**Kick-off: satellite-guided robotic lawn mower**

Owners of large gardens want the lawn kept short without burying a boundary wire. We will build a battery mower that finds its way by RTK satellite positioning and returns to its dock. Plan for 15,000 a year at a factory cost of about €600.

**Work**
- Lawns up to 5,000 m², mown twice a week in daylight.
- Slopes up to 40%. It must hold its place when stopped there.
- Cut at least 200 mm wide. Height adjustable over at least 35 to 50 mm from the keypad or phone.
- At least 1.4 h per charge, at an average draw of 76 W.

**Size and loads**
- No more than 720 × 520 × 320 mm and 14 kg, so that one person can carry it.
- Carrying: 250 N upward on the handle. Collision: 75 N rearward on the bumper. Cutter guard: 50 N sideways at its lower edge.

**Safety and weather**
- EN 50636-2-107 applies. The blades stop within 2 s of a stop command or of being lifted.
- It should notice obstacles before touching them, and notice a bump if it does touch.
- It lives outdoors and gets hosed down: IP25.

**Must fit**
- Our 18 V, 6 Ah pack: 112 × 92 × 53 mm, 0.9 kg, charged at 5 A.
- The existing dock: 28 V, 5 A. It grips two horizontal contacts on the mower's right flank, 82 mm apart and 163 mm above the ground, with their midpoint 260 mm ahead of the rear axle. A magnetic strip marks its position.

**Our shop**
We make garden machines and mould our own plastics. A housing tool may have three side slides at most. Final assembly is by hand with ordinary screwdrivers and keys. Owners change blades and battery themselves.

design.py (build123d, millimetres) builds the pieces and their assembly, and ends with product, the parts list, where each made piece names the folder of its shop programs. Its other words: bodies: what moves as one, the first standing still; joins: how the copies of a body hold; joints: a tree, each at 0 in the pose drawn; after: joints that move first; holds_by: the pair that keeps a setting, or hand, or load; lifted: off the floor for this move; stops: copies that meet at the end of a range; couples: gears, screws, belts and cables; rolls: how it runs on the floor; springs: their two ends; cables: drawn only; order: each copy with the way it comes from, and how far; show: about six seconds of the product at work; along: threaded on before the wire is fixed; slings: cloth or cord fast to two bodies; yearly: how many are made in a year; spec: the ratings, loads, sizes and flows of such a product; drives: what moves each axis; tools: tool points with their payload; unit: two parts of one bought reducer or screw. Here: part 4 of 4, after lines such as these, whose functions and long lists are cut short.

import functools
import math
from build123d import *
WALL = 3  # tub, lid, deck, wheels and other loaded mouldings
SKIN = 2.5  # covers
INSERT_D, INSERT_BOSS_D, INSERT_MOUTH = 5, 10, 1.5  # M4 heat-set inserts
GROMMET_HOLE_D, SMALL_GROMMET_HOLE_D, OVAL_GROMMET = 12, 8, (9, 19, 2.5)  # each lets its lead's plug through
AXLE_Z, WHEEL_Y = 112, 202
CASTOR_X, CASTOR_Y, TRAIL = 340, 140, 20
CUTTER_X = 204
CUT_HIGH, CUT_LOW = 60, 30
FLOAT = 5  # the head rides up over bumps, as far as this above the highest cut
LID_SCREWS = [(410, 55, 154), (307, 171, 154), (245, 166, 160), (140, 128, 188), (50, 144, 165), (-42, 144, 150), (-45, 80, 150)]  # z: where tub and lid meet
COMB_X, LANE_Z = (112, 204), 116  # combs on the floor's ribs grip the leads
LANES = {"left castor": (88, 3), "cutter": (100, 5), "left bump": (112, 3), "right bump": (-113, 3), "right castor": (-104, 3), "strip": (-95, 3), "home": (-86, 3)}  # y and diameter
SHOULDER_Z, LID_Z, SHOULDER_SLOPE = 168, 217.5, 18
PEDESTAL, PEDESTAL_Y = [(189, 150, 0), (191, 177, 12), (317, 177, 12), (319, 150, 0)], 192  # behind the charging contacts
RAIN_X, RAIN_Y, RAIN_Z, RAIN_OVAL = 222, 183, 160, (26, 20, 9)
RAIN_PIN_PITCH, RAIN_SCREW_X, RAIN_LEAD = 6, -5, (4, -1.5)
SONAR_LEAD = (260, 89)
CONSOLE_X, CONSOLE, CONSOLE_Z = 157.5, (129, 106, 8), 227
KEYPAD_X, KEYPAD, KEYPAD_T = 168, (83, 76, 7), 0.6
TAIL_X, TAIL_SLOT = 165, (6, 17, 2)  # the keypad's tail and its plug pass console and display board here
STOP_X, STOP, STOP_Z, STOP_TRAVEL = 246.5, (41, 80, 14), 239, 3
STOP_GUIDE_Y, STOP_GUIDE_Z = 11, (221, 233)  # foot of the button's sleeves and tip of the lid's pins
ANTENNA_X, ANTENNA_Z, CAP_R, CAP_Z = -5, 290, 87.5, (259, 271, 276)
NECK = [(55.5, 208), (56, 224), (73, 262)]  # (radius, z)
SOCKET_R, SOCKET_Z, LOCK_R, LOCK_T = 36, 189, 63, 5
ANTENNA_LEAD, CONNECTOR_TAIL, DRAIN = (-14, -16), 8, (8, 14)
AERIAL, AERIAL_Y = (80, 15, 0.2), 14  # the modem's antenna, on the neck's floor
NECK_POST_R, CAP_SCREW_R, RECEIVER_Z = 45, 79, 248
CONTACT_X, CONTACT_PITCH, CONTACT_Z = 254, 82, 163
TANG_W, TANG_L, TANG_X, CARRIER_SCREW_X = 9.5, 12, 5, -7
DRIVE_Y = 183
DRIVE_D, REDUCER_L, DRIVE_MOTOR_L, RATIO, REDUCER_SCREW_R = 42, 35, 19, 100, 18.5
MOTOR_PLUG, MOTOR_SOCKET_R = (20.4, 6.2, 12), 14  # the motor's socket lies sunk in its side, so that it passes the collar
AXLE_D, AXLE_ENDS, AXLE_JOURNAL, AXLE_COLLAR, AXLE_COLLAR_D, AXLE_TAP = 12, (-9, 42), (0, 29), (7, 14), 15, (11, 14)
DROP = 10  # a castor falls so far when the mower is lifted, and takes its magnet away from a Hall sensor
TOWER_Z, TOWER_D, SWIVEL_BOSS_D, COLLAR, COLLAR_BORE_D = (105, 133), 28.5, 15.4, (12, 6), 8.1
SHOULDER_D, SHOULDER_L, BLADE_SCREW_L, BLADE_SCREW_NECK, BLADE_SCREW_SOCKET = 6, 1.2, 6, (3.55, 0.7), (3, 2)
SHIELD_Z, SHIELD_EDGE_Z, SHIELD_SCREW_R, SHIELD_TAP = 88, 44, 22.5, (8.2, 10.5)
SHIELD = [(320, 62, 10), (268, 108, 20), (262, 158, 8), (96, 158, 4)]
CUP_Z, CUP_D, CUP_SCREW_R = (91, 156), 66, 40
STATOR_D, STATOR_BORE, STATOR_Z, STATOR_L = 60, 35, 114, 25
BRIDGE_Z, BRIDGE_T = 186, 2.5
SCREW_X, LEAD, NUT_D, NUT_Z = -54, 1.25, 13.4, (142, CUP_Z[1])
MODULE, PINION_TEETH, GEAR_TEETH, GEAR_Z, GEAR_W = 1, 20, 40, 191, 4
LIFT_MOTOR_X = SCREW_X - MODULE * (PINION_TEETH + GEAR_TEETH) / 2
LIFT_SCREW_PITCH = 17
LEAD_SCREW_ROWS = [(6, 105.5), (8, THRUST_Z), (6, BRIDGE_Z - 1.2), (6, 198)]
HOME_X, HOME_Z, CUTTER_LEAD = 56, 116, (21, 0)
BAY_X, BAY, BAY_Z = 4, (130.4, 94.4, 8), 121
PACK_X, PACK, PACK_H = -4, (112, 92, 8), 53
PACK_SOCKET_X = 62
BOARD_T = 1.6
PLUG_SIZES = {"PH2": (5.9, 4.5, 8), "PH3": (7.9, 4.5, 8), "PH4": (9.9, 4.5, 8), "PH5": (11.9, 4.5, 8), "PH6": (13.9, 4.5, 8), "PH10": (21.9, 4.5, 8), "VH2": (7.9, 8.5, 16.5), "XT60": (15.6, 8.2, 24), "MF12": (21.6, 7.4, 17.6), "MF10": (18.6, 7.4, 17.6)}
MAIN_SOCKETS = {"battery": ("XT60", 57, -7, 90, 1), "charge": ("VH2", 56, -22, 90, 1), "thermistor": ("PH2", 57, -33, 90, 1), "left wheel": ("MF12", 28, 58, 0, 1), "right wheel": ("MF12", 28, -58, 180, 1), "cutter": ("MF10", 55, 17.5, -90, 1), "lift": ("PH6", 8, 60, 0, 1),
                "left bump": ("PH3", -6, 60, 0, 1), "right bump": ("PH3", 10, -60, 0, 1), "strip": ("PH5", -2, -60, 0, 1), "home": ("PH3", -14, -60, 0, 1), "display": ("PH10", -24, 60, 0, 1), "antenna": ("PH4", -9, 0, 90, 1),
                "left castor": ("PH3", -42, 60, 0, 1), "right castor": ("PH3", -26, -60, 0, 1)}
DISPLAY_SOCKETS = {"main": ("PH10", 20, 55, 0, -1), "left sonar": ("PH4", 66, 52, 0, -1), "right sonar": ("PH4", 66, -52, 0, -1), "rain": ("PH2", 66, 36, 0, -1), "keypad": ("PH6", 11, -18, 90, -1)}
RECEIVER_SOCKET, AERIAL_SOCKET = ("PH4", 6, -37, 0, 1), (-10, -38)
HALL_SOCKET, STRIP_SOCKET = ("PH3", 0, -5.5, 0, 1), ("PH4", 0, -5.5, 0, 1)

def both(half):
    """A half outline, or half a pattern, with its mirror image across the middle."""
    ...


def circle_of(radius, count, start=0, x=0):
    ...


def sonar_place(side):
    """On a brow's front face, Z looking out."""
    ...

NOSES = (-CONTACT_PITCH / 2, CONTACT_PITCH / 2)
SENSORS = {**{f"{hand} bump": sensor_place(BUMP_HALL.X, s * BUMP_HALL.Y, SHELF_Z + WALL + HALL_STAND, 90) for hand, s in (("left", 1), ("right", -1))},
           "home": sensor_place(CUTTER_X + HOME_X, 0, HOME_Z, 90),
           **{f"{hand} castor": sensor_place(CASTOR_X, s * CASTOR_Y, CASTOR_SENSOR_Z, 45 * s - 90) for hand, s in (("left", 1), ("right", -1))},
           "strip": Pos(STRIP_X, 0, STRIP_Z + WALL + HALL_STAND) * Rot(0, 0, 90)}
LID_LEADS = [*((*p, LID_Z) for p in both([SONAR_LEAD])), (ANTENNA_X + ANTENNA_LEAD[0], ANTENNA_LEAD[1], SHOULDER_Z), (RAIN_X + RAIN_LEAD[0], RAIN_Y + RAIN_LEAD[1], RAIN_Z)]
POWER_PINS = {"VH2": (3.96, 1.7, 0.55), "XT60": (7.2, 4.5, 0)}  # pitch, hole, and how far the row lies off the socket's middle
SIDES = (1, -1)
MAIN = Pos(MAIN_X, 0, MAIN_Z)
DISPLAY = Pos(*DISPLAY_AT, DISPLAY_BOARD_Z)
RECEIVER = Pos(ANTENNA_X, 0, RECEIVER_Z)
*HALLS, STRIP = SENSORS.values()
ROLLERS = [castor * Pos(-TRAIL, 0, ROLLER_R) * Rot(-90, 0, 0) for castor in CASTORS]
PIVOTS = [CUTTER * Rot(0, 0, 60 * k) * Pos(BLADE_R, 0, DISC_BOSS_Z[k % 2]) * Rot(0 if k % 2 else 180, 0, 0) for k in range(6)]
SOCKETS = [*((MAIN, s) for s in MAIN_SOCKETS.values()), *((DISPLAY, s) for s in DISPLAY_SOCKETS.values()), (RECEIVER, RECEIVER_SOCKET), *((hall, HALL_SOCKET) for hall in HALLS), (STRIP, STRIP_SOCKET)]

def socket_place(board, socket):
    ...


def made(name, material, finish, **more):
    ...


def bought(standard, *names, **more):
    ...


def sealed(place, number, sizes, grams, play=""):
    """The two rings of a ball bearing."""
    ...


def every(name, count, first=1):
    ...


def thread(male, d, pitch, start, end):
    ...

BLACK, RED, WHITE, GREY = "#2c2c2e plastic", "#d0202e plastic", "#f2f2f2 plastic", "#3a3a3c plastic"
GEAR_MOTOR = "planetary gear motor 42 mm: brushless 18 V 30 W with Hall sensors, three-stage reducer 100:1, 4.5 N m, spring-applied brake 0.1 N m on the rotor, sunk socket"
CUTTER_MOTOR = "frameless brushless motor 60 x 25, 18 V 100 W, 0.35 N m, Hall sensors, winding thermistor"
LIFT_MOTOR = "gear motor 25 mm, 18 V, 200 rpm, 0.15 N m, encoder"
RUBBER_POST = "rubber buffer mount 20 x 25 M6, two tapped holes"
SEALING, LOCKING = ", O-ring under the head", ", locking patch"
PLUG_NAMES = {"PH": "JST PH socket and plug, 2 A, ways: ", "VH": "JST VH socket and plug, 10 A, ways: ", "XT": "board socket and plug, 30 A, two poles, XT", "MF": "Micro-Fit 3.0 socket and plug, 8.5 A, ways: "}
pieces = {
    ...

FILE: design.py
    **made("Hood", "ASA", WHITE), **made("Top cover", "ASA", GREY), **made("Deck", "ASA", RED), **made("Console", "ASA", BLACK), **made("Console gasket", "foam", "black"), **made("Window", "PC", "clear"),
    **made("Stop button", "ASA", RED), **made("Power button", "silicone", "#3a3a3c rubber"), **made("Stop spring", "stainless steel 304", "stainless steel"), **made("Sensor sleeve", "rubber EPDM", "black rubber"),
    **made("Rain sensor cap", "ASA", BLACK), **made("Contact carrier", "ASA", RED), **made("Carrier gasket", "foam", "black"), **made("Charging contact", "phosphor bronze", "nickel"),
    **made("Left fender", "PP", GREY), **made("Right fender", "PP", GREY),
    **made("Antenna cap", "ASA", WHITE), **made("Antenna neck", "ASA", BLACK), **made("Antenna base", "ASA", BLACK), **made("Antenna gasket", "foam", "black"),
    **made("Bumper", "PP", GREY), **made("Skirt", "PP", RED),
    **made("Wheel", "PA6-GF30", BLACK), **made("Wheel cap", "rubber EPDM", "#2c2c2e rubber"), **made("Axle housing", "aluminium A380", "aluminium"),
    **made("Tyre", "rubber EPDM", "#d0202e rubber"),  # weatherproof, and cured on the primed and keyed rim: solid lugs would sink in a thermoplastic
    **made("Wheel hub", "sintered stainless steel", "stainless steel"),
    **made("Axle", "stainless steel 303", "stainless steel", threads=[thread(False, 5, 0.8, (0, 0, AXLE_ENDS[1]), (0, 0, AXLE_ENDS[1] - AXLE_TAP[0]))]),
    **made("Castor stem", "stainless steel 304", "stainless steel"), **made("Stem collar", "stainless steel 304", "stainless steel"), **made("Roller half", "PA6", BLACK),
    **made("Bellows", "rubber EPDM", "black rubber"), **made("Support seat", "PA6-GF30", BLACK), **made("Guide rod", "hardened shaft steel", "steel"), **made("Guide shaft", "hardened shaft steel", "steel"),
    **made("Bridge", "galvanised steel DX51D", "zinc steel"), **made("Lift gear", "acetal (POM)", "white plastic"), **made("Lift pinion", "PA6", "#e6e0cc plastic"),
    **made("Lead screw", "stainless steel 304", "stainless steel", threads=[thread(True, 8, LEAD, (0, 0, LEAD_SCREW_ROWS[1][1]), (0, 0, LEAD_SCREW_ROWS[2][1]))]),
    **made("Lift nut", "acetal (POM)", "white plastic", threads=[thread(False, 8, LEAD, (0, 0, NUT_Z[0]), (0, 0, NUT_Z[1]))]),
    **made("Motor cup", "aluminium A380", "aluminium"), **made("Motor cover", "PA6-GF30", BLACK), **made("Spindle", "stainless steel 303", "stainless steel"), **made("Shield", "PP-GF30", BLACK),
    **made("Disc hub", "aluminium 6061-T6", "aluminium"), **made("Blade disc", "PA6-GF30", BLACK), **made("Blade", "stainless steel 420", "stainless steel"),
    **made("Blade screw", "bolt steel 23MnB4", "zinc steel", threads=[thread(True, 4, 0.7, (0, 0, -0.7), (0, 0, -BLADE_SCREW_L))]),
    **made("Retainer", "galvanised steel DX51D", "zinc steel"), **made("Battery pad", "foam", "black"), **made("Battery gasket", "foam", "black"), **made("Battery cover", "PP-GF30", BLACK),
    **made("Main board", "FR4", "green"), **made("Display board", "FR4", "green"), **made("Receiver board", "FR4", "green"), **made("Hall board", "FR4", "green"), **made("Strip board", "FR4", "green"),
    # Every screw that passes through the sealed housing has an O-ring in a groove under its head.
    **bought("TAPPING 4.2x16" + SEALING, "Lid screw", "Hood screw", "Cover screw", "Deck screw", finish="stainless steel"),
    **bought("TAPPING 2.9x9.5" + SEALING, "Deck nose screw", "Rain screw", finish="stainless steel"),
    **bought("ISO4762 M3x10" + SEALING + LOCKING, "Reducer screw", finish="stainless steel"), **bought("ISO7380 M6x8" + SEALING + LOCKING, "Post top screw", finish="stainless steel"),
    **bought("TAPPING 4.2x16", "Pad screw", "Bumper screw", finish="stainless steel"),
    **bought("TAPPING 4.2x13", "Handle screw", "Frame screw", "Fender screw", "Seat screw", finish="stainless steel"),
    **bought("TAPPING 4.8x16", "Drive screw", finish="stainless steel"), **bought("TAPPING 2.9x8", "Hall board screw", finish="stainless steel"),
    **bought("TAPPING 2.9x13", "Carrier screw", "Neck screw", "Magnet screw", finish="stainless steel"),
    **bought("TAPPING 2.9x9.5", "Cap screw", "Console screw", "Display screw", "Receiver screw", "Main board screw"),
    **bought("ISO4762 M4x12", "Anti-theft screw", finish="blackened steel"), **bought("ISO4762 M4x10" + LOCKING, "Disc screw", finish="stainless steel"), **bought("ISO4762 M4x8" + LOCKING, "Cup screw"),
    **bought("ISO7380 M6x10" + LOCKING, "Post screw", finish="stainless steel"), **bought("ISO7380 M5x12" + LOCKING, "Wheel screw", "Hub screw", finish="stainless steel"),
    **bought("ISO7380 M4x10" + LOCKING, "Bridge screw", "Rod screw", "Shield screw", finish="stainless steel"), **bought("ISO7380 M3x6" + LOCKING, "Lift motor screw"),
    **bought("ISO7380 M4x8", "Retainer screw"), **bought("ISO7380 M4x12", "Battery cover screw", finish="stainless steel"), **bought("ISO7040 M8", "Stem nut"), **bought("DIN6799 5", "Gear clip"), **bought("ISO2338 2x10", "Rain pin", finish="stainless steel"),
    **bought("INSERT M4x8", "Deck insert", "Tub insert"), **bought("MAGNET 8x3", "Stop magnet", "Home magnet", "Castor magnet"),
    **bought("ring magnet 15 x 4 x 5, magnetised along, neodymium", "Bump magnet", material="neodymium magnet", finish="nickel", grams=6.2),
    **bought("nylon washer M3, 7 x 0.5", "Magnet washer", material="PA6", finish="white plastic", grams=0.02),
    **sealed("Axle", "6901", "12 x 24 x 6", 11), **sealed("Lower", "6000", "10 x 26 x 8", 19, " C3"), **sealed("Upper", "608", "8 x 22 x 7", 12),
    **bought("ORING 45x2.5", "Flange O-ring"),
    **bought("thick washer DIN 7349 M5, 15 x 2", "Hub washer", material="stainless steel", finish="stainless steel", grams=2.4),
    **bought("repair washer M5, 20 x 1.5", "Wheel washer", material="stainless steel", finish="stainless steel", grams=3.4),
    **bought("wave washer for the outer ring of a 608 bearing, 17 x 21.5, free height 1.6, 25 N at 0.8", "Wave washer", material="spring steel", finish="blackened steel", grams=0.3),
    **bought("large washer ISO7093 M6, 18 x 1.6", "Post washer", material="zinc steel", finish="zinc steel", grams=2.8),
    **bought("brass heat-set insert M4 x 8, 6.3 over the knurl, for a 5.6 hole, counterbored 1.5 deep", "Blade insert", material="brass", finish="brass", grams=0.9, threads=[thread(False, 4, 0.7, (0, 0, -INSERT_MOUTH), (0, 0, -8))]),
    **bought("linear ball bush 8 x 15 x 24, standard, 274 N", "Guide bush", material="bearing steel", finish="ground steel", grams=16),
    **bought("parallel key DIN 6885 A 3 x 3 x 12", "Key", material="steel", finish="steel", grams=0.8),
    **bought("flanged plain bush 8 x 10 x 7.5, flange 15, plastic", "Roller bush", "Swivel bush", material="acetal", finish="grey plastic", grams=0.5),
    **bought("flanged plain bush 6 x 8 x 4, flange 12, plastic", "Screw bush", material="acetal", finish="grey plastic", grams=0.2),
    **bought("rotary shaft seal 12 x 22 x 7, type A, nbr", "Shaft seal", material="rubber NBR", finish="black rubber", grams=3),
    **bought("closed-cell silicone foam cord 3.5 mm, joined to a ring", "Housing seal", material="foam", finish="white rubber", grams=6.5),
    **bought("soft push-on end cap for a 28 mm tube, 12 deep, EPDM", "Tower cap", material="rubber EPDM", finish="black rubber", grams=4.5),
    **bought("snap-in breather vent with an ePTFE membrane, IP67, hole 12", "Breather", material="PA6", finish="black plastic", grams=1),
    **bought("push-on receptacle for a 9.5 x 1.2 tab, 25 A", "Contact terminal", material="brass", finish="tin", grams=1.5),
    **{f"Antenna {half}": {"bought": f"sealed blind-mate panel {half}, 4 ways, 3 A, keyed, floating contacts, snap-in", "material": "PA6", "finish": "black plastic", "grams": 4} for half in ("socket", "plug")},
    **{f"{place} grommet": {"bought": f"membrane grommet for a 3 mm wall, hole {hole}, supplied on its {lead} mm lead", "material": "rubber EPDM", "finish": "black rubber", "grams": hole / 20, "flexible": True}
       for place, hole, lead in (("Sonar", GROMMET_HOLE_D, 2), ("Antenna", GROMMET_HOLE_D, 3), ("Rain", SMALL_GROMMET_HOLE_D, 2.5))},
    **bought("slit oval grommet for a 3 mm wall, hole 9 x 19, lead 5", "Motor grommet", material="rubber EPDM", finish="black rubber", grams=0.8, flexible=True),
    **bought("Micro-Fit 3.0 latching plug on the lead, 8.5 A, 12 ways", "Motor plug", material="PA6", finish="black plastic", grams=2),
    **bought(RUBBER_POST, "Post rubber", material="rubber", finish="black rubber", grams=7),
    **bought(RUBBER_POST, "Post plate", material="zinc steel", finish="zinc steel", grams=5.8, threads=[thread(False, 6, 1, (0, 0, 0), (0, 0, 6))]),
    **bought(GEAR_MOTOR, "Reducer case", material="steel", finish="blackened steel", grams=190, threads=[thread(False, 3, 0.5, (x, y, 0), (x, y, -8)) for x, y in circle_of(REDUCER_SCREW_R, 4, 45)]),
    **bought(GEAR_MOTOR, "Reducer carrier", material="steel", finish="steel", grams=130),
    **bought(GEAR_MOTOR, "Drive motor", material="steel", finish="zinc steel", grams=130), **bought(GEAR_MOTOR, "Drive rotor", material="steel", finish="nickel", grams=53),
    **bought(GEAR_MOTOR, "Drive brake", material="steel", finish="blackened steel", grams=92),
    **bought(CUTTER_MOTOR, "Cutter stator", material="laminated silicon steel", finish="steel", grams=330), **bought(CUTTER_MOTOR, "End winding", material="copper", finish="copper", grams=42),
    **bought(CUTTER_MOTOR, "Cutter rotor", material="steel with neodymium magnets", finish="nickel", grams=148),
    **bought(LIFT_MOTOR, "Lift motor", material="steel", finish="zinc steel", grams=98, threads=[thread(False, 3, 0.5, (0, s * LIFT_SCREW_PITCH / 2, 0), (0, s * LIFT_SCREW_PITCH / 2, -5)) for s in SIDES]),
    **bought(LIFT_MOTOR, "Lift motor shaft", material="steel", finish="steel", grams=2),
    **bought("lithium-ion battery pack 18 V 6.0 Ah (5S3P 18650) with protection board and thermistor", "Battery", material="PC-ABS", finish="#1f4fa0 plastic", grams=900),
    **bought("XT60I panel socket with the pack's plug, 30 A, and a signal pin for the thermistor", "Battery socket", material="PA6", finish="yellow plastic", grams=9),
    **bought("waterproof ultrasonic sensor 14 mm, 58 kHz, 5 V, with its electronics", "Ultrasonic sensor", material="aluminium", finish="black paint", grams=6),
    **bought("membrane keypad, 8 keys, self-adhesive, 65 mm tail", "Keypad", material="PET", finish="#222224 plastic", grams=5),
    **bought("graphic LCD 128 x 64 with backlight, 3.3 V", "LCD", material="glass", finish="#e8ecec plastic", grams=24),
    **bought("sealed long-stem push key, 6 mm square, 13 high, through-hole, 50 mA", "Power switch", material="PA6", finish="black plastic", grams=0.4),
    **bought("active stacked ceramic GNSS patch antenna L1/L2, 50 x 50, with SAW filters and a 28 dB amplifier, 3.3 V 15 mA", "Patch antenna", material="ceramic", finish="#d8c9a8 plastic", grams=95),
    **bought("self-adhesive cellular antenna 698 to 2700 MHz, 80 x 15, with its coaxial lead and U.FL plug", "Cellular antenna", material="polyimide", finish="black plastic", grams=2),
    **{f"Plug {kind}": {"bought": PLUG_NAMES[kind[:2]] + kind[2:], "material": "PA6", "finish": {"MF": "black", "XT": "yellow"}.get(kind[:2], "white") + " plastic", "grams": round(math.prod(size) / 800, 1)} for kind, size in PLUG_SIZES.items()},
}

HANDS = ("left", "right")
UP, DOWN = [0, 0, 1], [0, 0, -1]
RIDE = CUT_LOW - CUT_HIGH


def nth(k, *names, each=1):
    """The copies of side k."""
    return [copy for name in names for copy in every(name, each, each * k + 1)]


def hinge(name, on, at, axis, **more):
    return {"name": name, "type": "hinge", "on": on, "moves": name, "at": list(at), "axis": list(axis), **more}


def slide(name, on, at, travel):
    return {"name": name, "type": "slide", "on": on, "moves": name, "at": list(at), "axis": UP, "range": travel}


def out_of(place):
    return list(place.z_axis.direction)


def put(way, travel, *copies):
    return {"put": list(copies), "from": list(way), "travel": travel}


def group(name, base, *steps):
    return {"group": name, "steps": [{"put": [base]}, *steps]}


def bearing(name, k):
    return f"{name} inner-{k}", f"{name} outer-{k}"


def plug_of(board, socket):
    """The name of a socket's copy."""
    return f"Plug {socket[0]}-{[s for s in SOCKETS if s[1][0] == socket[0]].index((board, socket)) + 1}"


def plug_top(board, socket, aside=0):
    return tuple((socket_place(board, socket) * Pos(aside, 0, PLUG_SIZES[socket[0]][2])).position)


def into(name, z, aside=0, board=MAIN, sockets=MAIN_SOCKETS):
    """A cable's last corner, at height z, and its plug."""
    x, y, top = plug_top(board, sockets[name], aside)
    return (x, y, z), (x, y, top)


def cable(d, colour, *corners, on_head=0):
    """Straight runs and bends of over three diameters' radius; the first points may ride on the cutter head."""
    path = FilletPolyline(*corners, radius=3.1 * d) if len(corners) > 2 else Polyline(*corners)
    ends = [(path @ 0, path % 0), *((edge @ 1, edge % 1) for edge in Wire(path.edges()).order_edges())]
    return {"d": d, "finish": f"{colour} rubber", "through": [["head" if k < on_head else "frame", list(p), list(way)] for k, (p, way) in enumerate(ends)]}


def sensor_lead(name, z):
    x, y, top = plug_top(SENSORS[name], HALL_SOCKET)
    return (x, y, top), (x, y, z)


def over_edge(start, high, y, low):
    """From a socket on the receiver board, where a finger reaches it, round the board's edge."""
    return start, (*start[:2], high), (start[0], y, high), (start[0], y, low)


def lane(name, x):
    """A lead's run through the combs, rearward from x."""
    return [(end, LANES[name][0], LANE_Z) for end in (x, COMB_X[0] - 16)]


def drive_steps(k, s):
    inward, outward = (0, -s, 0), (0, s, 0)
    return [group(f"{HANDS[k]} drive", f"Axle housing-{k + 1}", put(inward, 30, *bearing("Axle bearing", 2 * k + 2)), put(inward, 50, f"Axle-{k + 1}"), put(inward, 20, *bearing("Axle bearing", 2 * k + 1)),
                  put(outward, 20, f"Shaft seal-{k + 1}"), put(inward, 20, *nth(k, "Reducer case", "Reducer carrier", "Drive motor", "Drive rotor", "Drive brake")), put(outward, 15, *nth(k, "Reducer screw", each=4)), put(inward, 60, f"Flange O-ring-{k + 1}")),
            put(outward, 85, f"@{HANDS[k]} drive"), put(outward, 20, *nth(k, "Drive screw", each=4)), put(UP, 30, f"Motor plug-{k + 1}")]


def castor_steps(k, s):
    end = (-s, 0, 0)
    return [group(f"{HANDS[k]} roller", f"Roller half-{2 * k + 1}", put(end, 10, f"Roller half-{2 * k + 2}"), put((s, 0, 0), 25, f"Roller bush-{2 * k + 1}"), put(end, 25, f"Roller bush-{2 * k + 2}")),
            group(f"{HANDS[k]} castor", f"Castor stem-{k + 1}", put(UP, 55, f"Stem collar-{2 * k + 1}"), put(end, 55, f"Stem collar-{2 * k + 2}"), put(end, 60, f"@{HANDS[k]} roller"), put(end, 25, f"Stem nut-{2 * k + 2}")),
            put(DOWN, 100, f"@{HANDS[k]} castor"), put(UP, 20, f"Stem nut-{2 * k + 1}"), put(UP, 10, f"Castor magnet-{k + 1}"), put(UP, 15, f"Tower cap-{k + 1}")]


def wheel_steps(k, s):
    return [group(f"{HANDS[k]} wheel", f"Wheel-{k + 1}", {"put": [f"Tyre-{k + 1}"], "in_place": "poured"}, put((0, -s, 0), 50, f"Wheel hub-{k + 1}")), *(put((0, s, 0), travel, copy) for travel, copy in zip((65, 15, 25, 10), (f"@{HANDS[k]} wheel", *nth(k, "Wheel washer", "Wheel screw", "Wheel cap"))))]


def board_steps(name, copy, board, *parts):
    """A board with the sockets and parts that are soldered to it."""
    sides = {side: [plug_of(b, s) for b, s in SOCKETS if b == board and s[4] == side] for side in (1, -1)}
    return group(name, copy, *(put((0, 0, side), 20, *copies) for side, copies in ((1, [*sides[1], *parts]), (-1, sides[-1])) if copies))


def sensor_steps(name):
    return [put(UP, 80, f"@{name} sensor"), put(UP, 15, *nth(list(SENSORS).index(name), "Hall board screw", each=2))]


BOARDS = [(MAIN, "Main board-1"), (DISPLAY, "Display board-1"), (RECEIVER, "Receiver board-1"), *zip(HALLS, every("Hall board", 5)), (STRIP, "Strip board-1")]
SONAR_BACKS = [tuple((sonar_place(s) * Pos(0, 4, -16)).position) for s in SIDES]
DISPLAY_PLUG = {"board": DISPLAY, "sockets": DISPLAY_SOCKETS}
LEAD_X, LIFT_X, MOTOR_Y = CUTTER_X + CUTTER_LEAD[0], CUTTER_X + LIFT_MOTOR_X, DRIVE_Y - REDUCER_L - DRIVE_MOTOR_L / 2
MOTOR_PLUG_Z, RAIN_OUT, POLE = AXLE_Z + MOTOR_SOCKET_R + MOTOR_PLUG[2], LID_LEADS[3][:2], POWER_PINS["XT60"][0] / 2

product = {
    "name": "RTK robotic lawn mower",
    "yearly": 15000,
    "pieces": pieces,
    "bodies": {
        "frame": ["Tub-1"],
        **{f"{hand} wheel": [*nth(k, "Wheel", "Tyre", "Wheel hub", "Wheel cap", "Wheel washer", "Wheel screw", "Axle", "Reducer carrier"), *nth(k, "Axle bearing inner", each=2)] for k, hand in enumerate(HANDS)},
        **{f"{hand} rotor": nth(k, "Drive rotor") for k, hand in enumerate(HANDS)},
        **{f"{hand} castor": [*nth(k, "Castor stem", "Castor magnet"), *nth(k, "Stem collar", "Stem nut", each=2)] for k, hand in enumerate(HANDS)},
        **{f"{hand} roller": nth(k, "Roller half", "Roller bush", each=2) for k, hand in enumerate(HANDS)},
        "height": ["Lift nut-1"],
        "lead screw": nth(0, "Lead screw", "Lift gear", "Gear clip"),
        "lift pinion": nth(0, "Lift pinion", "Lift motor shaft"),
        "head": [*nth(0, "Motor cup", "Motor cover", "Home magnet", "Cutter stator", "Lower bearing outer", "Upper bearing outer", "Wave washer", "Shield"), *every("Cup screw", 4), *nth(0, "End winding", "Guide bush", each=2), *every("Shield screw", 3), "Motor grommet-1"],
        "cutter": [*nth(0, "Spindle", "Cutter rotor", "Lower bearing inner", "Upper bearing inner", "Key", "Disc hub", "Hub washer", "Hub screw", "Blade disc"), *every("Disc screw", 3), *nth(0, "Blade insert", "Blade screw", each=6)],
        **{f"blade {k + 1}": nth(k, "Blade") for k in range(6)},
        "stop": ["Stop button-1", *every("Stop magnet", 2)],
    },

    "joins": [
        *([copy, f"{host}-1", "press"] for host, count, name in (("Tub", 6, "Tub insert"), ("Blade disc", 6, "Blade insert"), ("Deck", 1, "Deck insert")) for copy in every(name, count)),
        *([copy, "Tub-1", "press"] for copy in every("Swivel bush", 4)),
        *([copy, "Motor cover-1", "press"] for copy in every("Guide bush", 2)),
        *([copy, "Spindle-1", "press"] for copy in nth(0, "Cutter rotor", "Upper bearing inner", "Lower bearing inner", "Key")),
        *([*nth(k, a, b), how] for k in range(2) for a, b, how in (("Tyre", "Wheel", "overmould"), ("Wheel hub", "Wheel", "press"), ("Wheel cap", "Wheel", "press"), ("Motor plug", "Drive motor", "snap"), ("Castor magnet", "Castor stem", "glue"), ("Shaft seal", "Axle housing", "press"), ("Ultrasonic sensor", "Sensor sleeve", "press"))),
        *([f"{a}-{k + 1}", f"{b}-{k // 2 + 1}", how] for k in range(4) for a, b, how in (("Axle bearing inner", "Axle", "press"), ("Axle bearing outer", "Axle housing", "press"), ("Stem collar", "Castor stem", "weld"))),
        *([*nth(k, "Roller bush", "Roller half"), "press"] for k in range(4)),
        *([*nth(k, "Roller half", each=2), "weld"] for k in range(2)),  # ultrasonically
        *([copy, f"{host}-1", "press"] for name, host in (("Sensor sleeve", "Top cover"), ("Tower cap", "Tub")) for copy in every(name, 2)),
        *(["Contact carrier-1", copy, "overmould"] for copy in every("Charging contact", 2)),
        *([*nth(k, "Contact terminal", "Charging contact"), "press"] for k in range(2)),  # pushed on by hand, and held by its own springs
        *([*nth(0, a, b), "press"] for a, b in (("Screw bush", "Bridge"), ("Lift pinion", "Lift motor shaft"), ("Lower bearing outer", "Motor cup"))),
        *([*nth(0, a, b), "glue"] for a, b in (("Cutter stator", "Motor cup"), ("Home magnet", "Motor cover"), ("Window", "Console"), ("Keypad", "Console"), ("Antenna gasket", "Antenna neck"), ("Cellular antenna", "Antenna neck"))),
        *([copy, f"{host}-1", "glue"] for name, host in (("Rain pin", "Rain sensor cap"), ("Stop magnet", "Stop button"), ("Battery pad", "Battery")) for copy in every(name, 2)),
        *([*nth(0, a, b), "snap"] for a, b in (("Battery socket", "Tub"), ("Antenna socket", "Deck"), ("Antenna plug", "Antenna neck"), ("Breather", "Lid"))),
        *([*nth(0, a, b), "solder"] for a, b in (("LCD", "Display board"), ("Power switch", "Display board"), ("Patch antenna", "Receiver board"))),
        *([plug_of(b, s), copy, "solder"] for board, copy in BOARDS for b, s in SOCKETS if b == board),
    ],
    "joints": [
        *(hinge(f"{hand} {name}", "frame", (0, s * y, AXLE_Z), (0, 1, 0)) for hand, s in zip(HANDS, SIDES) for name, y in (("wheel", WHEEL_Y), ("rotor", MOTOR_Y))),
        # The mower's weight holds each castor up against its collar; lifted, the castor falls until its nut meets the upper bush
        *({**slide(f"{hand} castor", "frame", (CASTOR_X, s * CASTOR_Y, TOWER_Z[0]), [-DROP, 0]), "type": "turn-slide", "lifted": True, "holds_by": "load"} for hand, s in zip(HANDS, SIDES)),
        *(hinge(f"{hand} roller", f"{hand} castor", place.position, out_of(place)) for hand, place in zip(HANDS, ROLLERS)),
        slide("height", "frame", (CUTTER_X + SCREW_X, 0, NUT_Z[0]), [RIDE, 0]),
        # The head runs on the frame's guide shaft and only rests on the nut: the lower the cut, the further it can ride up
        {**slide("head", "height", (CUTTER_X, 0, CUP_Z[1]), [0, FLOAT - RIDE]), "after": {"height": RIDE}},
        hinge("lead screw", "frame", (CUTTER_X + SCREW_X, 0, BRIDGE_Z), UP),
        hinge("lift pinion", "frame", (LIFT_X, 0, GEAR_Z), UP),
        hinge("cutter", "head", (CUTTER_X, 0, STATOR_Z), UP),
        *(hinge(f"blade {k + 1}", "cutter", place.position, UP) for k, place in enumerate(PIVOTS)),
        slide("stop", "frame", (STOP_X, 0, STOP_Z), [-STOP_TRAVEL, 0]),
    ],
    "stops": [
        {"joint": "height", "at": RIDE, "between": ["Lift nut-1", "Support seat-1"]},
        {"joint": "head", "at": 0, "between": ["Motor cover-1", "Lift nut-1"]},
        {"joint": "head", "at": FLOAT - RIDE, "between": ["Motor cover-1", "Bridge-1"]},
        *({"joint": f"{hand} castor.slide", "at": at, "between": [f"{name}-{2 * k + 1}", f"Swivel bush-{2 * k + bush}"]} for k, hand in enumerate(HANDS) for at, name, bush in ((0, "Stem collar", 1), (-DROP, "Stem nut", 2))),
        {"joint": "stop", "at": 0, "between": ["Stop button-1", "Top cover-1"]},
        {"joint": "stop", "at": -STOP_TRAVEL, "between": ["Stop button-1", "Lid-1"]},
    ],
    "couples": [
        *({"follows": f"{hand} rotor", "drive": f"{hand} wheel", "ratio": RATIO, "between": nth(k, "Drive rotor", "Reducer carrier"), "unit": True} for k, hand in enumerate(HANDS)),
        {"follows": "lead screw", "drive": "height", "ratio": -360 / LEAD, "between": ["Lead screw-1", "Lift nut-1"]},
        {"follows": "lift pinion", "drive": "lead screw", "ratio": -GEAR_TEETH / PINION_TEETH, "between": ["Lift pinion-1", "Lift gear-1"]},
    ],
    "springs": [{"copy": f"Stop spring-{k + 1}", "from": ["frame", [STOP_X, s * STOP_GUIDE_Y, LID_Z]], "to": ["stop", [STOP_X, s * STOP_GUIDE_Y, STOP_Z - SKIN]]} for k, s in enumerate(SIDES)],
    "slings": [["Bellows-1", "frame", "head"]],  # a rubber fold that rolls, is clamped at both lips and never comes taut
    "rolls": {"along": [1, 0, 0], "wheels": [[f"{hand} wheel", f"Tyre-{k + 1}"] for k, hand in enumerate(HANDS)]},
    "drives": [
        *({"joint": f"{hand} wheel", "by": nth(k, "Drive motor", "Drive rotor"), "rated": 4.5, "peak": 12, "speed": 210} for k, hand in enumerate(HANDS)),
        {"joint": "cutter", "by": ["Cutter stator-1", "Cutter rotor-1"], "rated": 0.35, "peak": 0.48, "speed": 15600},
        {"joint": "height", "by": ["Lift motor-1", "Lift motor shaft-1"], "rated": 150, "peak": 300, "speed": 2},
    ],
    "tools": [{"on": "Blade disc-1", "at": [CUTTER_X, 0, CUT_HIGH], "payload_kg": 0}],
    # Rails: pack 18 V through 30 A plugs and a 20 A fuse; dock 28 V, 5 A into the charger, which gives the pack 5 A and which the pack's thermistor stops outside 0 to 45 C.
    # Motor rail: pack, main switch and shunt; 18 A with all drivers at their limits, and the controller, which reads the shunt, slows the mower above 10 A.
    # 5 V, 3 A and 3.3 V, 1 A: made on the main board behind a latch that the power key or the dock closes and the controller opens. Switched off, all rails are dead.
    # Wheel motors (limited to 4.5 A) and cutter motor (8.3 A): one three-phase driver each, with their Hall sensors, the wheels' brake coils and the cutter's thermistor in the same leads.
    # Lift motor (0.7 A): H-bridge, with its encoder in the same lead. Bump, home and castor Hall boards: 3.3 V inputs, three cores each. Strip board: 3.3 V and I2C, four cores, in a five-way plug that does not enter the antenna's 5 V socket.
    # The castors' boards report that the mower is lifted, as does an open lead of theirs; the inertial sensor reports tilt.
    # Keypad, LCD, rain pins, both ultrasonic sensors and the stop button's two Hall sensors: display board, ten cores to the main board.
    # Each stop channel is high only while the button is up. Either one going low brakes all motors at once, opens the main switch two seconds later, and is latched by the controller until the PIN is given.
    # The wheels' drivers are fed from the latch, so that the wheels stay braked with the main switch open.
    # The wheels' brake coils hang on the motor rail: 6 W each to release, then 1.5 W at half voltage. The controller cuts them when the wheels stand, and the main switch does so in any case.
    # Receiver board in the antenna, with a processor of its own: 5 V and a serial line, four cores, through a connector that parts as the antenna is lifted out.
    # Each lead of several cores, with its return, is drawn as one cable
    "cables": [
        *(cable(5, "black", (0, s * MOTOR_Y, MOTOR_PLUG_Z), (0, s * MOTOR_Y, 155), (54, s * 126, 155), (54, s * 58, 170), *into(f"{hand} wheel", 170)) for hand, s in zip(HANDS, SIDES)),
        cable(5, "black", (LEAD_X, 0, STATOR_Z + STATOR_L + 6), (LEAD_X, 0, 180), (243, LANES["cutter"][0], 172), *lane("cutter", 243), (80, 22, 170), *into("cutter", 170), on_head=3),
        cable(3, "black", (LIFT_X, 0, BRIDGE_Z - 58), (LIFT_X, 0, 116), (90, 0, 116), (84, 36, 153), (14, 38, 153), *into("lift", 153)),
        *(cable(3, "grey", *sensor_lead(f"{hand} bump", 160), (262, s * 116, 160), *lane(f"{hand} bump", 232), (66, s * 96, 140), (x, s * 84, 151), *into(f"{hand} bump", 151)) for hand, s, x in zip(HANDS, SIDES, (-16, 0))),
        cable(3, "grey", *sensor_lead("left castor", 186), (276, 86, 176), *lane("left castor", 258), (70, 72, 140), (-8, 74, 157), *into("left castor", 155)),
        cable(3, "grey", *sensor_lead("right castor", 186), (288, -104, 176), *lane("right castor", 254), (64, -91, 148), (-30, -92, 157), *into("right castor", 155)),
        cable(3, "grey", *sensor_lead("strip", LANE_Z), *lane("strip", 266), (60, -80, 154), (-12, -80, 154), *into("strip", 154)),
        cable(3, "grey", *sensor_lead("home", 138), (262, -60, 138), *lane("home", 232), (60, -71, 158), (-24, -78, 159), *into("home", 156)),
        cable(4, "grey", *reversed(into("main", 180, **DISPLAY_PLUG)), (150, 84, 180), (84, 50, 178), (0, 46, 160), *into("display", 155)),
        cable(3, "black", *over_edge(plug_top(RECEIVER, RECEIVER_SOCKET), 268, -56, 238), (*LID_LEADS[2][:2], 230), (*LID_LEADS[2][:2], NECK[0][1] + CONNECTOR_TAIL)),
        cable(1.2, "black", *over_edge((ANTENNA_X + AERIAL_SOCKET[0], AERIAL_SOCKET[1], RECEIVER_Z + BOARD_T), 256, -55, 234), (ANTENNA_X, AERIAL_Y, 216), (ANTENNA_X, AERIAL_Y, NECK[0][1] + SKIN + AERIAL[2])),
        cable(3, "black", (*LID_LEADS[2][:2], SOCKET_Z - CONNECTOR_TAIL), (*LID_LEADS[2][:2], 153), (26, -26, 153), (26, 12, 153), *into("antenna", 153)),
        *(cable(2, "black", back, (SONAR_LEAD[0], s * SONAR_LEAD[1], back[2]), (SONAR_LEAD[0], s * SONAR_LEAD[1], 189), *into(f"{hand} sonar", 189, **DISPLAY_PLUG)) for hand, s, back in zip(HANDS, SIDES, SONAR_BACKS)),
        *(cable(0.8, "blue", (RAIN_X + s * RAIN_PIN_PITCH / 2, RAIN_Y + 4, 166), (RAIN_OUT[0] + 0.45 * s, RAIN_OUT[1], 166), (RAIN_OUT[0] + 0.45 * s, RAIN_OUT[1], 163)) for s in SIDES),
        cable(2.5, "black", (*RAIN_OUT, 163), (*RAIN_OUT, 147), (226, 80, 147), *into("rain", 172, **DISPLAY_PLUG)),  # one round, filled jacket passes the grommet
        cable(0.5, "white", (TAIL_X, 0, CONSOLE_Z - KEYPAD_T), (TAIL_X, 0, 200), (180, 0, 200), (182, 0, 193), *into("keypad", 193, **DISPLAY_PLUG)),
        *(cable(2.4, colour, (CONTACT_X + x + TANG_X, TANG_L + 8 - PEDESTAL_Y, CONTACT_Z), (CONTACT_X + x + TANG_X, -163, CONTACT_Z), (CONTACT_X + x - 30, -104 + 2 * s, 174), (100 + 2 * s, -100 + 2 * s, 174), (72 + 2 * s, -22 + 2 * s, 163), *into("charge", 163, 2 * s)) for colour, s, x in zip(("red", "black"), (-1, 1), NOSES)),
        *(cable(3, colour, (PACK_SOCKET_X, POLE * s, BAY_Z + WALL + 2), (PACK_SOCKET_X, POLE * s, 138), (68, POLE * s, 152), (68, POLE * s, 169), *into("battery", 169, POLE * s)) for colour, s in zip(("red", "black"), (-1, 1))),
        *(cable(3, colour, (PACK_X + PACK[0] / 2, 22.3 * s, 110), (PACK_SOCKET_X, 22.3 * s, 110), (PACK_SOCKET_X, 22.3 * s, 72), (PACK_SOCKET_X, POLE * s, 72), (PACK_SOCKET_X, POLE * s, BAY_Z - 22)) for colour, s in zip(("red", "black"), (-1, 1))),
        cable(1, "white", (PACK_X + PACK[0] / 2, 0, 88), (PACK_SOCKET_X, 0, 88), (PACK_SOCKET_X, 0, BAY_Z - 22)),
        cable(1.5, "white", (PACK_SOCKET_X, 0, BAY_Z + WALL + 2), (PACK_SOCKET_X, 0, 132), (55, 0, 141), (57, -33, 147), *into("thermistor", 147)),
    ],
    "order": [
        {"put": ["Tub-1"]},
        put(DOWN, 12, *every("Tub insert", 6)),
        put(DOWN, 20, *every("Swivel bush", 4)[::2]), put(UP, 40, *every("Swivel bush", 4)[1::2]),
        put(UP, 40, "Battery socket-1"),
        *(step for k, s in enumerate(SIDES) for step in drive_steps(k, s)),
        *(board_steps(f"{name} sensor", copy, board) for name, (board, copy) in zip(SENSORS, BOARDS[3:])),
        put(UP, 70, "Bellows-1"),
        group("seat", "Support seat-1", put(UP, 20, *every("Guide rod", 3), "Guide shaft-1"), put(DOWN, 15, *every("Rod screw", 4))),
        put(UP, 60, "@seat"), put(UP, 20, *every("Seat screw", 4)),
        *(step for name in ("left bump", "right bump", "home", "strip") for step in sensor_steps(name)),
        put(UP, 50, "Lead screw-1"), put(UP, 60, "Lift nut-1"),
        group("rotor", "Spindle-1", put(UP, 50, "Cutter rotor-1"), put(UP, 12, *bearing("Upper bearing", 1))),
        group("cover", "Motor cover-1", put(DOWN, 30, "Home magnet-1"), put(UP, 55, "Guide bush-1"), put(UP, 30, "Guide bush-2")),
        group("head", "Motor cup-1", put(UP, 70, *bearing("Lower bearing", 1)), put(UP, 55, "Cutter stator-1", *every("End winding", 2)), put(UP, 90, "@rotor"), put(UP, 5, "Wave washer-1"), put(UP, 15, "@cover"), put(UP, 15, *every("Cup screw", 4), "Motor grommet-1")),
        put(UP, 130, "@head"),
        group("bridge", "Bridge-1", put(DOWN, 10, "Screw bush-1"), put(DOWN, 20, "Lift motor-1", "Lift motor shaft-1"), put(UP, 10, *every("Lift motor screw", 2)), put(UP, 12, "Lift pinion-1")),
        put(UP, 80, "@bridge"), put(UP, 15, *every("Bridge screw", 4)), put(UP, 12, "Lift gear-1"), put((-1, 0, 0), 12, "Gear clip-1"),
        board_steps("main board", "Main board-1", MAIN), put(UP, 40, "@main board"), put(UP, 15, *every("Main board screw", 6)),
        *(put(DOWN, 30, f"Post rubber-{k}", f"Post plate-{k}", f"Post plate-{k + 4}") for k in range(1, 5)), put(UP, 15, *every("Post top screw", 4)),
        group("bumper", "Skirt-1", *(put(UP, 12, *every(name, 2)) for name in ("Bump magnet", "Magnet washer", "Magnet screw")), put(UP, 80, "Bumper-1"), put(DOWN, 20, *every("Bumper screw", 8))),
        put(DOWN, 80, "@bumper"), put(DOWN, 5, *every("Post washer", 4)), put(DOWN, 15, *every("Post screw", 4)),
        *(step for k, s in enumerate(SIDES) for step in (*castor_steps(k, s), *sensor_steps(f"{HANDS[k]} castor"))),
        put(UP, 20, "Handle top-1"), put(DOWN, 30, *every("Handle screw", 4)),
        group("rear bumper", "Rear frame-1", put((-1, 0, 0), 25, *every("Rear pad", 2)), put((1, 0, 0), 20, *every("Pad screw", 4))),
        put((-1, 0, 0), 65, "@rear bumper"), put((-1, 0, 0), 20, *every("Frame screw", 4)),
        group("contacts", "Contact carrier-1", put((0, -1, 0), 45, *every("Charging contact", 2)), put((0, 1, 0), 20, "Carrier gasket-1"), put((0, 1, 0), 10, *every("Contact terminal", 2))),
        group("rain sensor", "Rain sensor cap-1", put(UP, 12, *every("Rain pin", 2))),
        group("console", "Console-1", put(UP, 5, "Window-1"), put(UP, 5, "Keypad-1")),
        group("deck", "Deck-1", put(UP, 12, "Deck insert-1", "Antenna socket-1")),
        group("stop button", "Stop button-1", put(DOWN, 8, *every("Stop magnet", 2))),
        *(group(f"{hand} sonar", f"Sensor sleeve-{k + 1}", put([-v for v in out_of(sonar_place(s))], 15, f"Ultrasonic sensor-{k + 1}")) for k, (hand, s) in enumerate(zip(HANDS, SIDES))),
        group("top cover", "Top cover-1", *(put(out_of(sonar_place(s)), 25, f"@{hand} sonar") for hand, s in zip(HANDS, SIDES))),
        board_steps("display", "Display board-1", DISPLAY, "LCD-1", "Power switch-1"),
        group("lid", "Lid-1", put(UP, 10, *every("Sonar grommet", 2), "Antenna grommet-1", "Rain grommet-1", "Breather-1"), put((0, -1, 0), 30, "@contacts"), put((0, 1, 0), 20, *every("Carrier screw", 2)), put(UP, 25, "@rain sensor"), put(DOWN, 15, "Rain screw-1"),
              put(UP, 10, "Console gasket-1"), put(UP, 10, "@console"), put(DOWN, 15, *every("Console screw", 4)), put(UP, 10, "Power button-1"), put(UP, 65, "@deck"), put(DOWN, 45, *every("Deck screw", 4), "Deck nose screw-1"),
              put(UP, 20, *every("Stop spring", 2)), put(UP, 25, "@stop button"), put(UP, 50, "@top cover"), put(DOWN, 20, *every("Cover screw", 4)), put(UP, 105, "Hood-1"), put(DOWN, 20, *every("Hood screw", 4)),
              put(DOWN, 85, "@display"), put(DOWN, 15, *every("Display screw", 4))),
        put(UP, 60, "Housing seal-1"), put(UP, 70, "@lid"), *(put(DOWN, 50 if x > CASTOR_X else 130, f"Lid screw-{k + 1}") for k, (x, _, _) in enumerate(both(LID_SCREWS))),
        *(step for k, s in enumerate(SIDES) for step in wheel_steps(k, s)),
        put(UP, 80, "Left fender-1", "Right fender-1"), put(UP, 20, *every("Fender screw", 6)),
        board_steps("receiver", "Receiver board-1", RECEIVER, "Patch antenna-1"),
        group("antenna", "Antenna neck-1", put(DOWN, 12, "Antenna plug-1"), put(UP, 60, "Cellular antenna-1"), put(UP, 30, "@receiver"), put(UP, 15, *every("Receiver screw", 3)), put(UP, 10, "Antenna gasket-1"), put(UP, 15, "Antenna cap-1"), put(DOWN, 15, *every("Cap screw", 6)), put(DOWN, 20, "Antenna base-1"), put(DOWN, 20, *every("Neck screw", 3))),
        put(UP, 60, "@antenna"), put(UP, 14, "Anti-theft screw-1"),
        put((1, 0, 0), 6, "Key-1"), put(DOWN, 95, "Shield-1"), put(DOWN, 15, *every("Shield screw", 3)), put(DOWN, 30, "Disc hub-1"), put(DOWN, 5, "Hub washer-1"), put(DOWN, 15, "Hub screw-1"),
        group("disc", "Blade disc-1", *(put(way, 12, *every(name, 6)[k::2]) for name in ("Blade insert", "Blade", "Blade screw") for k, way in enumerate((DOWN, UP)))),
        put(DOWN, 35, "@disc"), put(DOWN, 20, *every("Disc screw", 3)),
        group("pack", "Battery-1", put(UP, 5, *every("Battery pad", 2))),
        put(DOWN, 60, "@pack"), put(DOWN, 5, "Retainer-1"), put(DOWN, 12, *every("Retainer screw", 2)), put(DOWN, 8, "Battery gasket-1"), put(DOWN, 10, "Battery cover-1"), put(DOWN, 15, *every("Battery cover screw", 4)),
    ],
    "show": [
        {"move": {"height": RIDE / 2, "cutter": -720, "left castor.turn": 90, "right castor.turn": -90}, "seconds": 1.5},
        {"move": {"roll": 700, "cutter": -3600, "left roller": 1000, "right roller": 1000}, "seconds": 2, "steady": True},
        {"move": {"height": RIDE, "cutter": -5040}, "seconds": 1, "steady": True},
        {"move": {"roll": 0, "cutter": -7200, "left roller": 0, "right roller": 0}, "seconds": 1.5, "steady": True},
        {"move": {"stop": -STOP_TRAVEL}, "seconds": 0.3},
        {"move": {"stop": 0, "height": 0, "left castor.turn": 0, "right castor.turn": 0}, "seconds": 0.9},
    ],
    "spec": {
        "size": [647, 470, 290], "grams": 12800, "volts": 18, "watts": 76, "run_hours": 1.4,
        "ip": 25,  # it may be hosed
        "loads": [{"on": "Handle top-1", "newtons": 250, "way": UP}, {"on": "Bumper-1", "newtons": 75, "way": [-1, 0, 0]}, {"on": "Shield-1", "newtons": 50, "way": [0, -1, 0], "at": [CUTTER_X, SHIELD[2][1], SHIELD_EDGE_Z]}],
    },
}
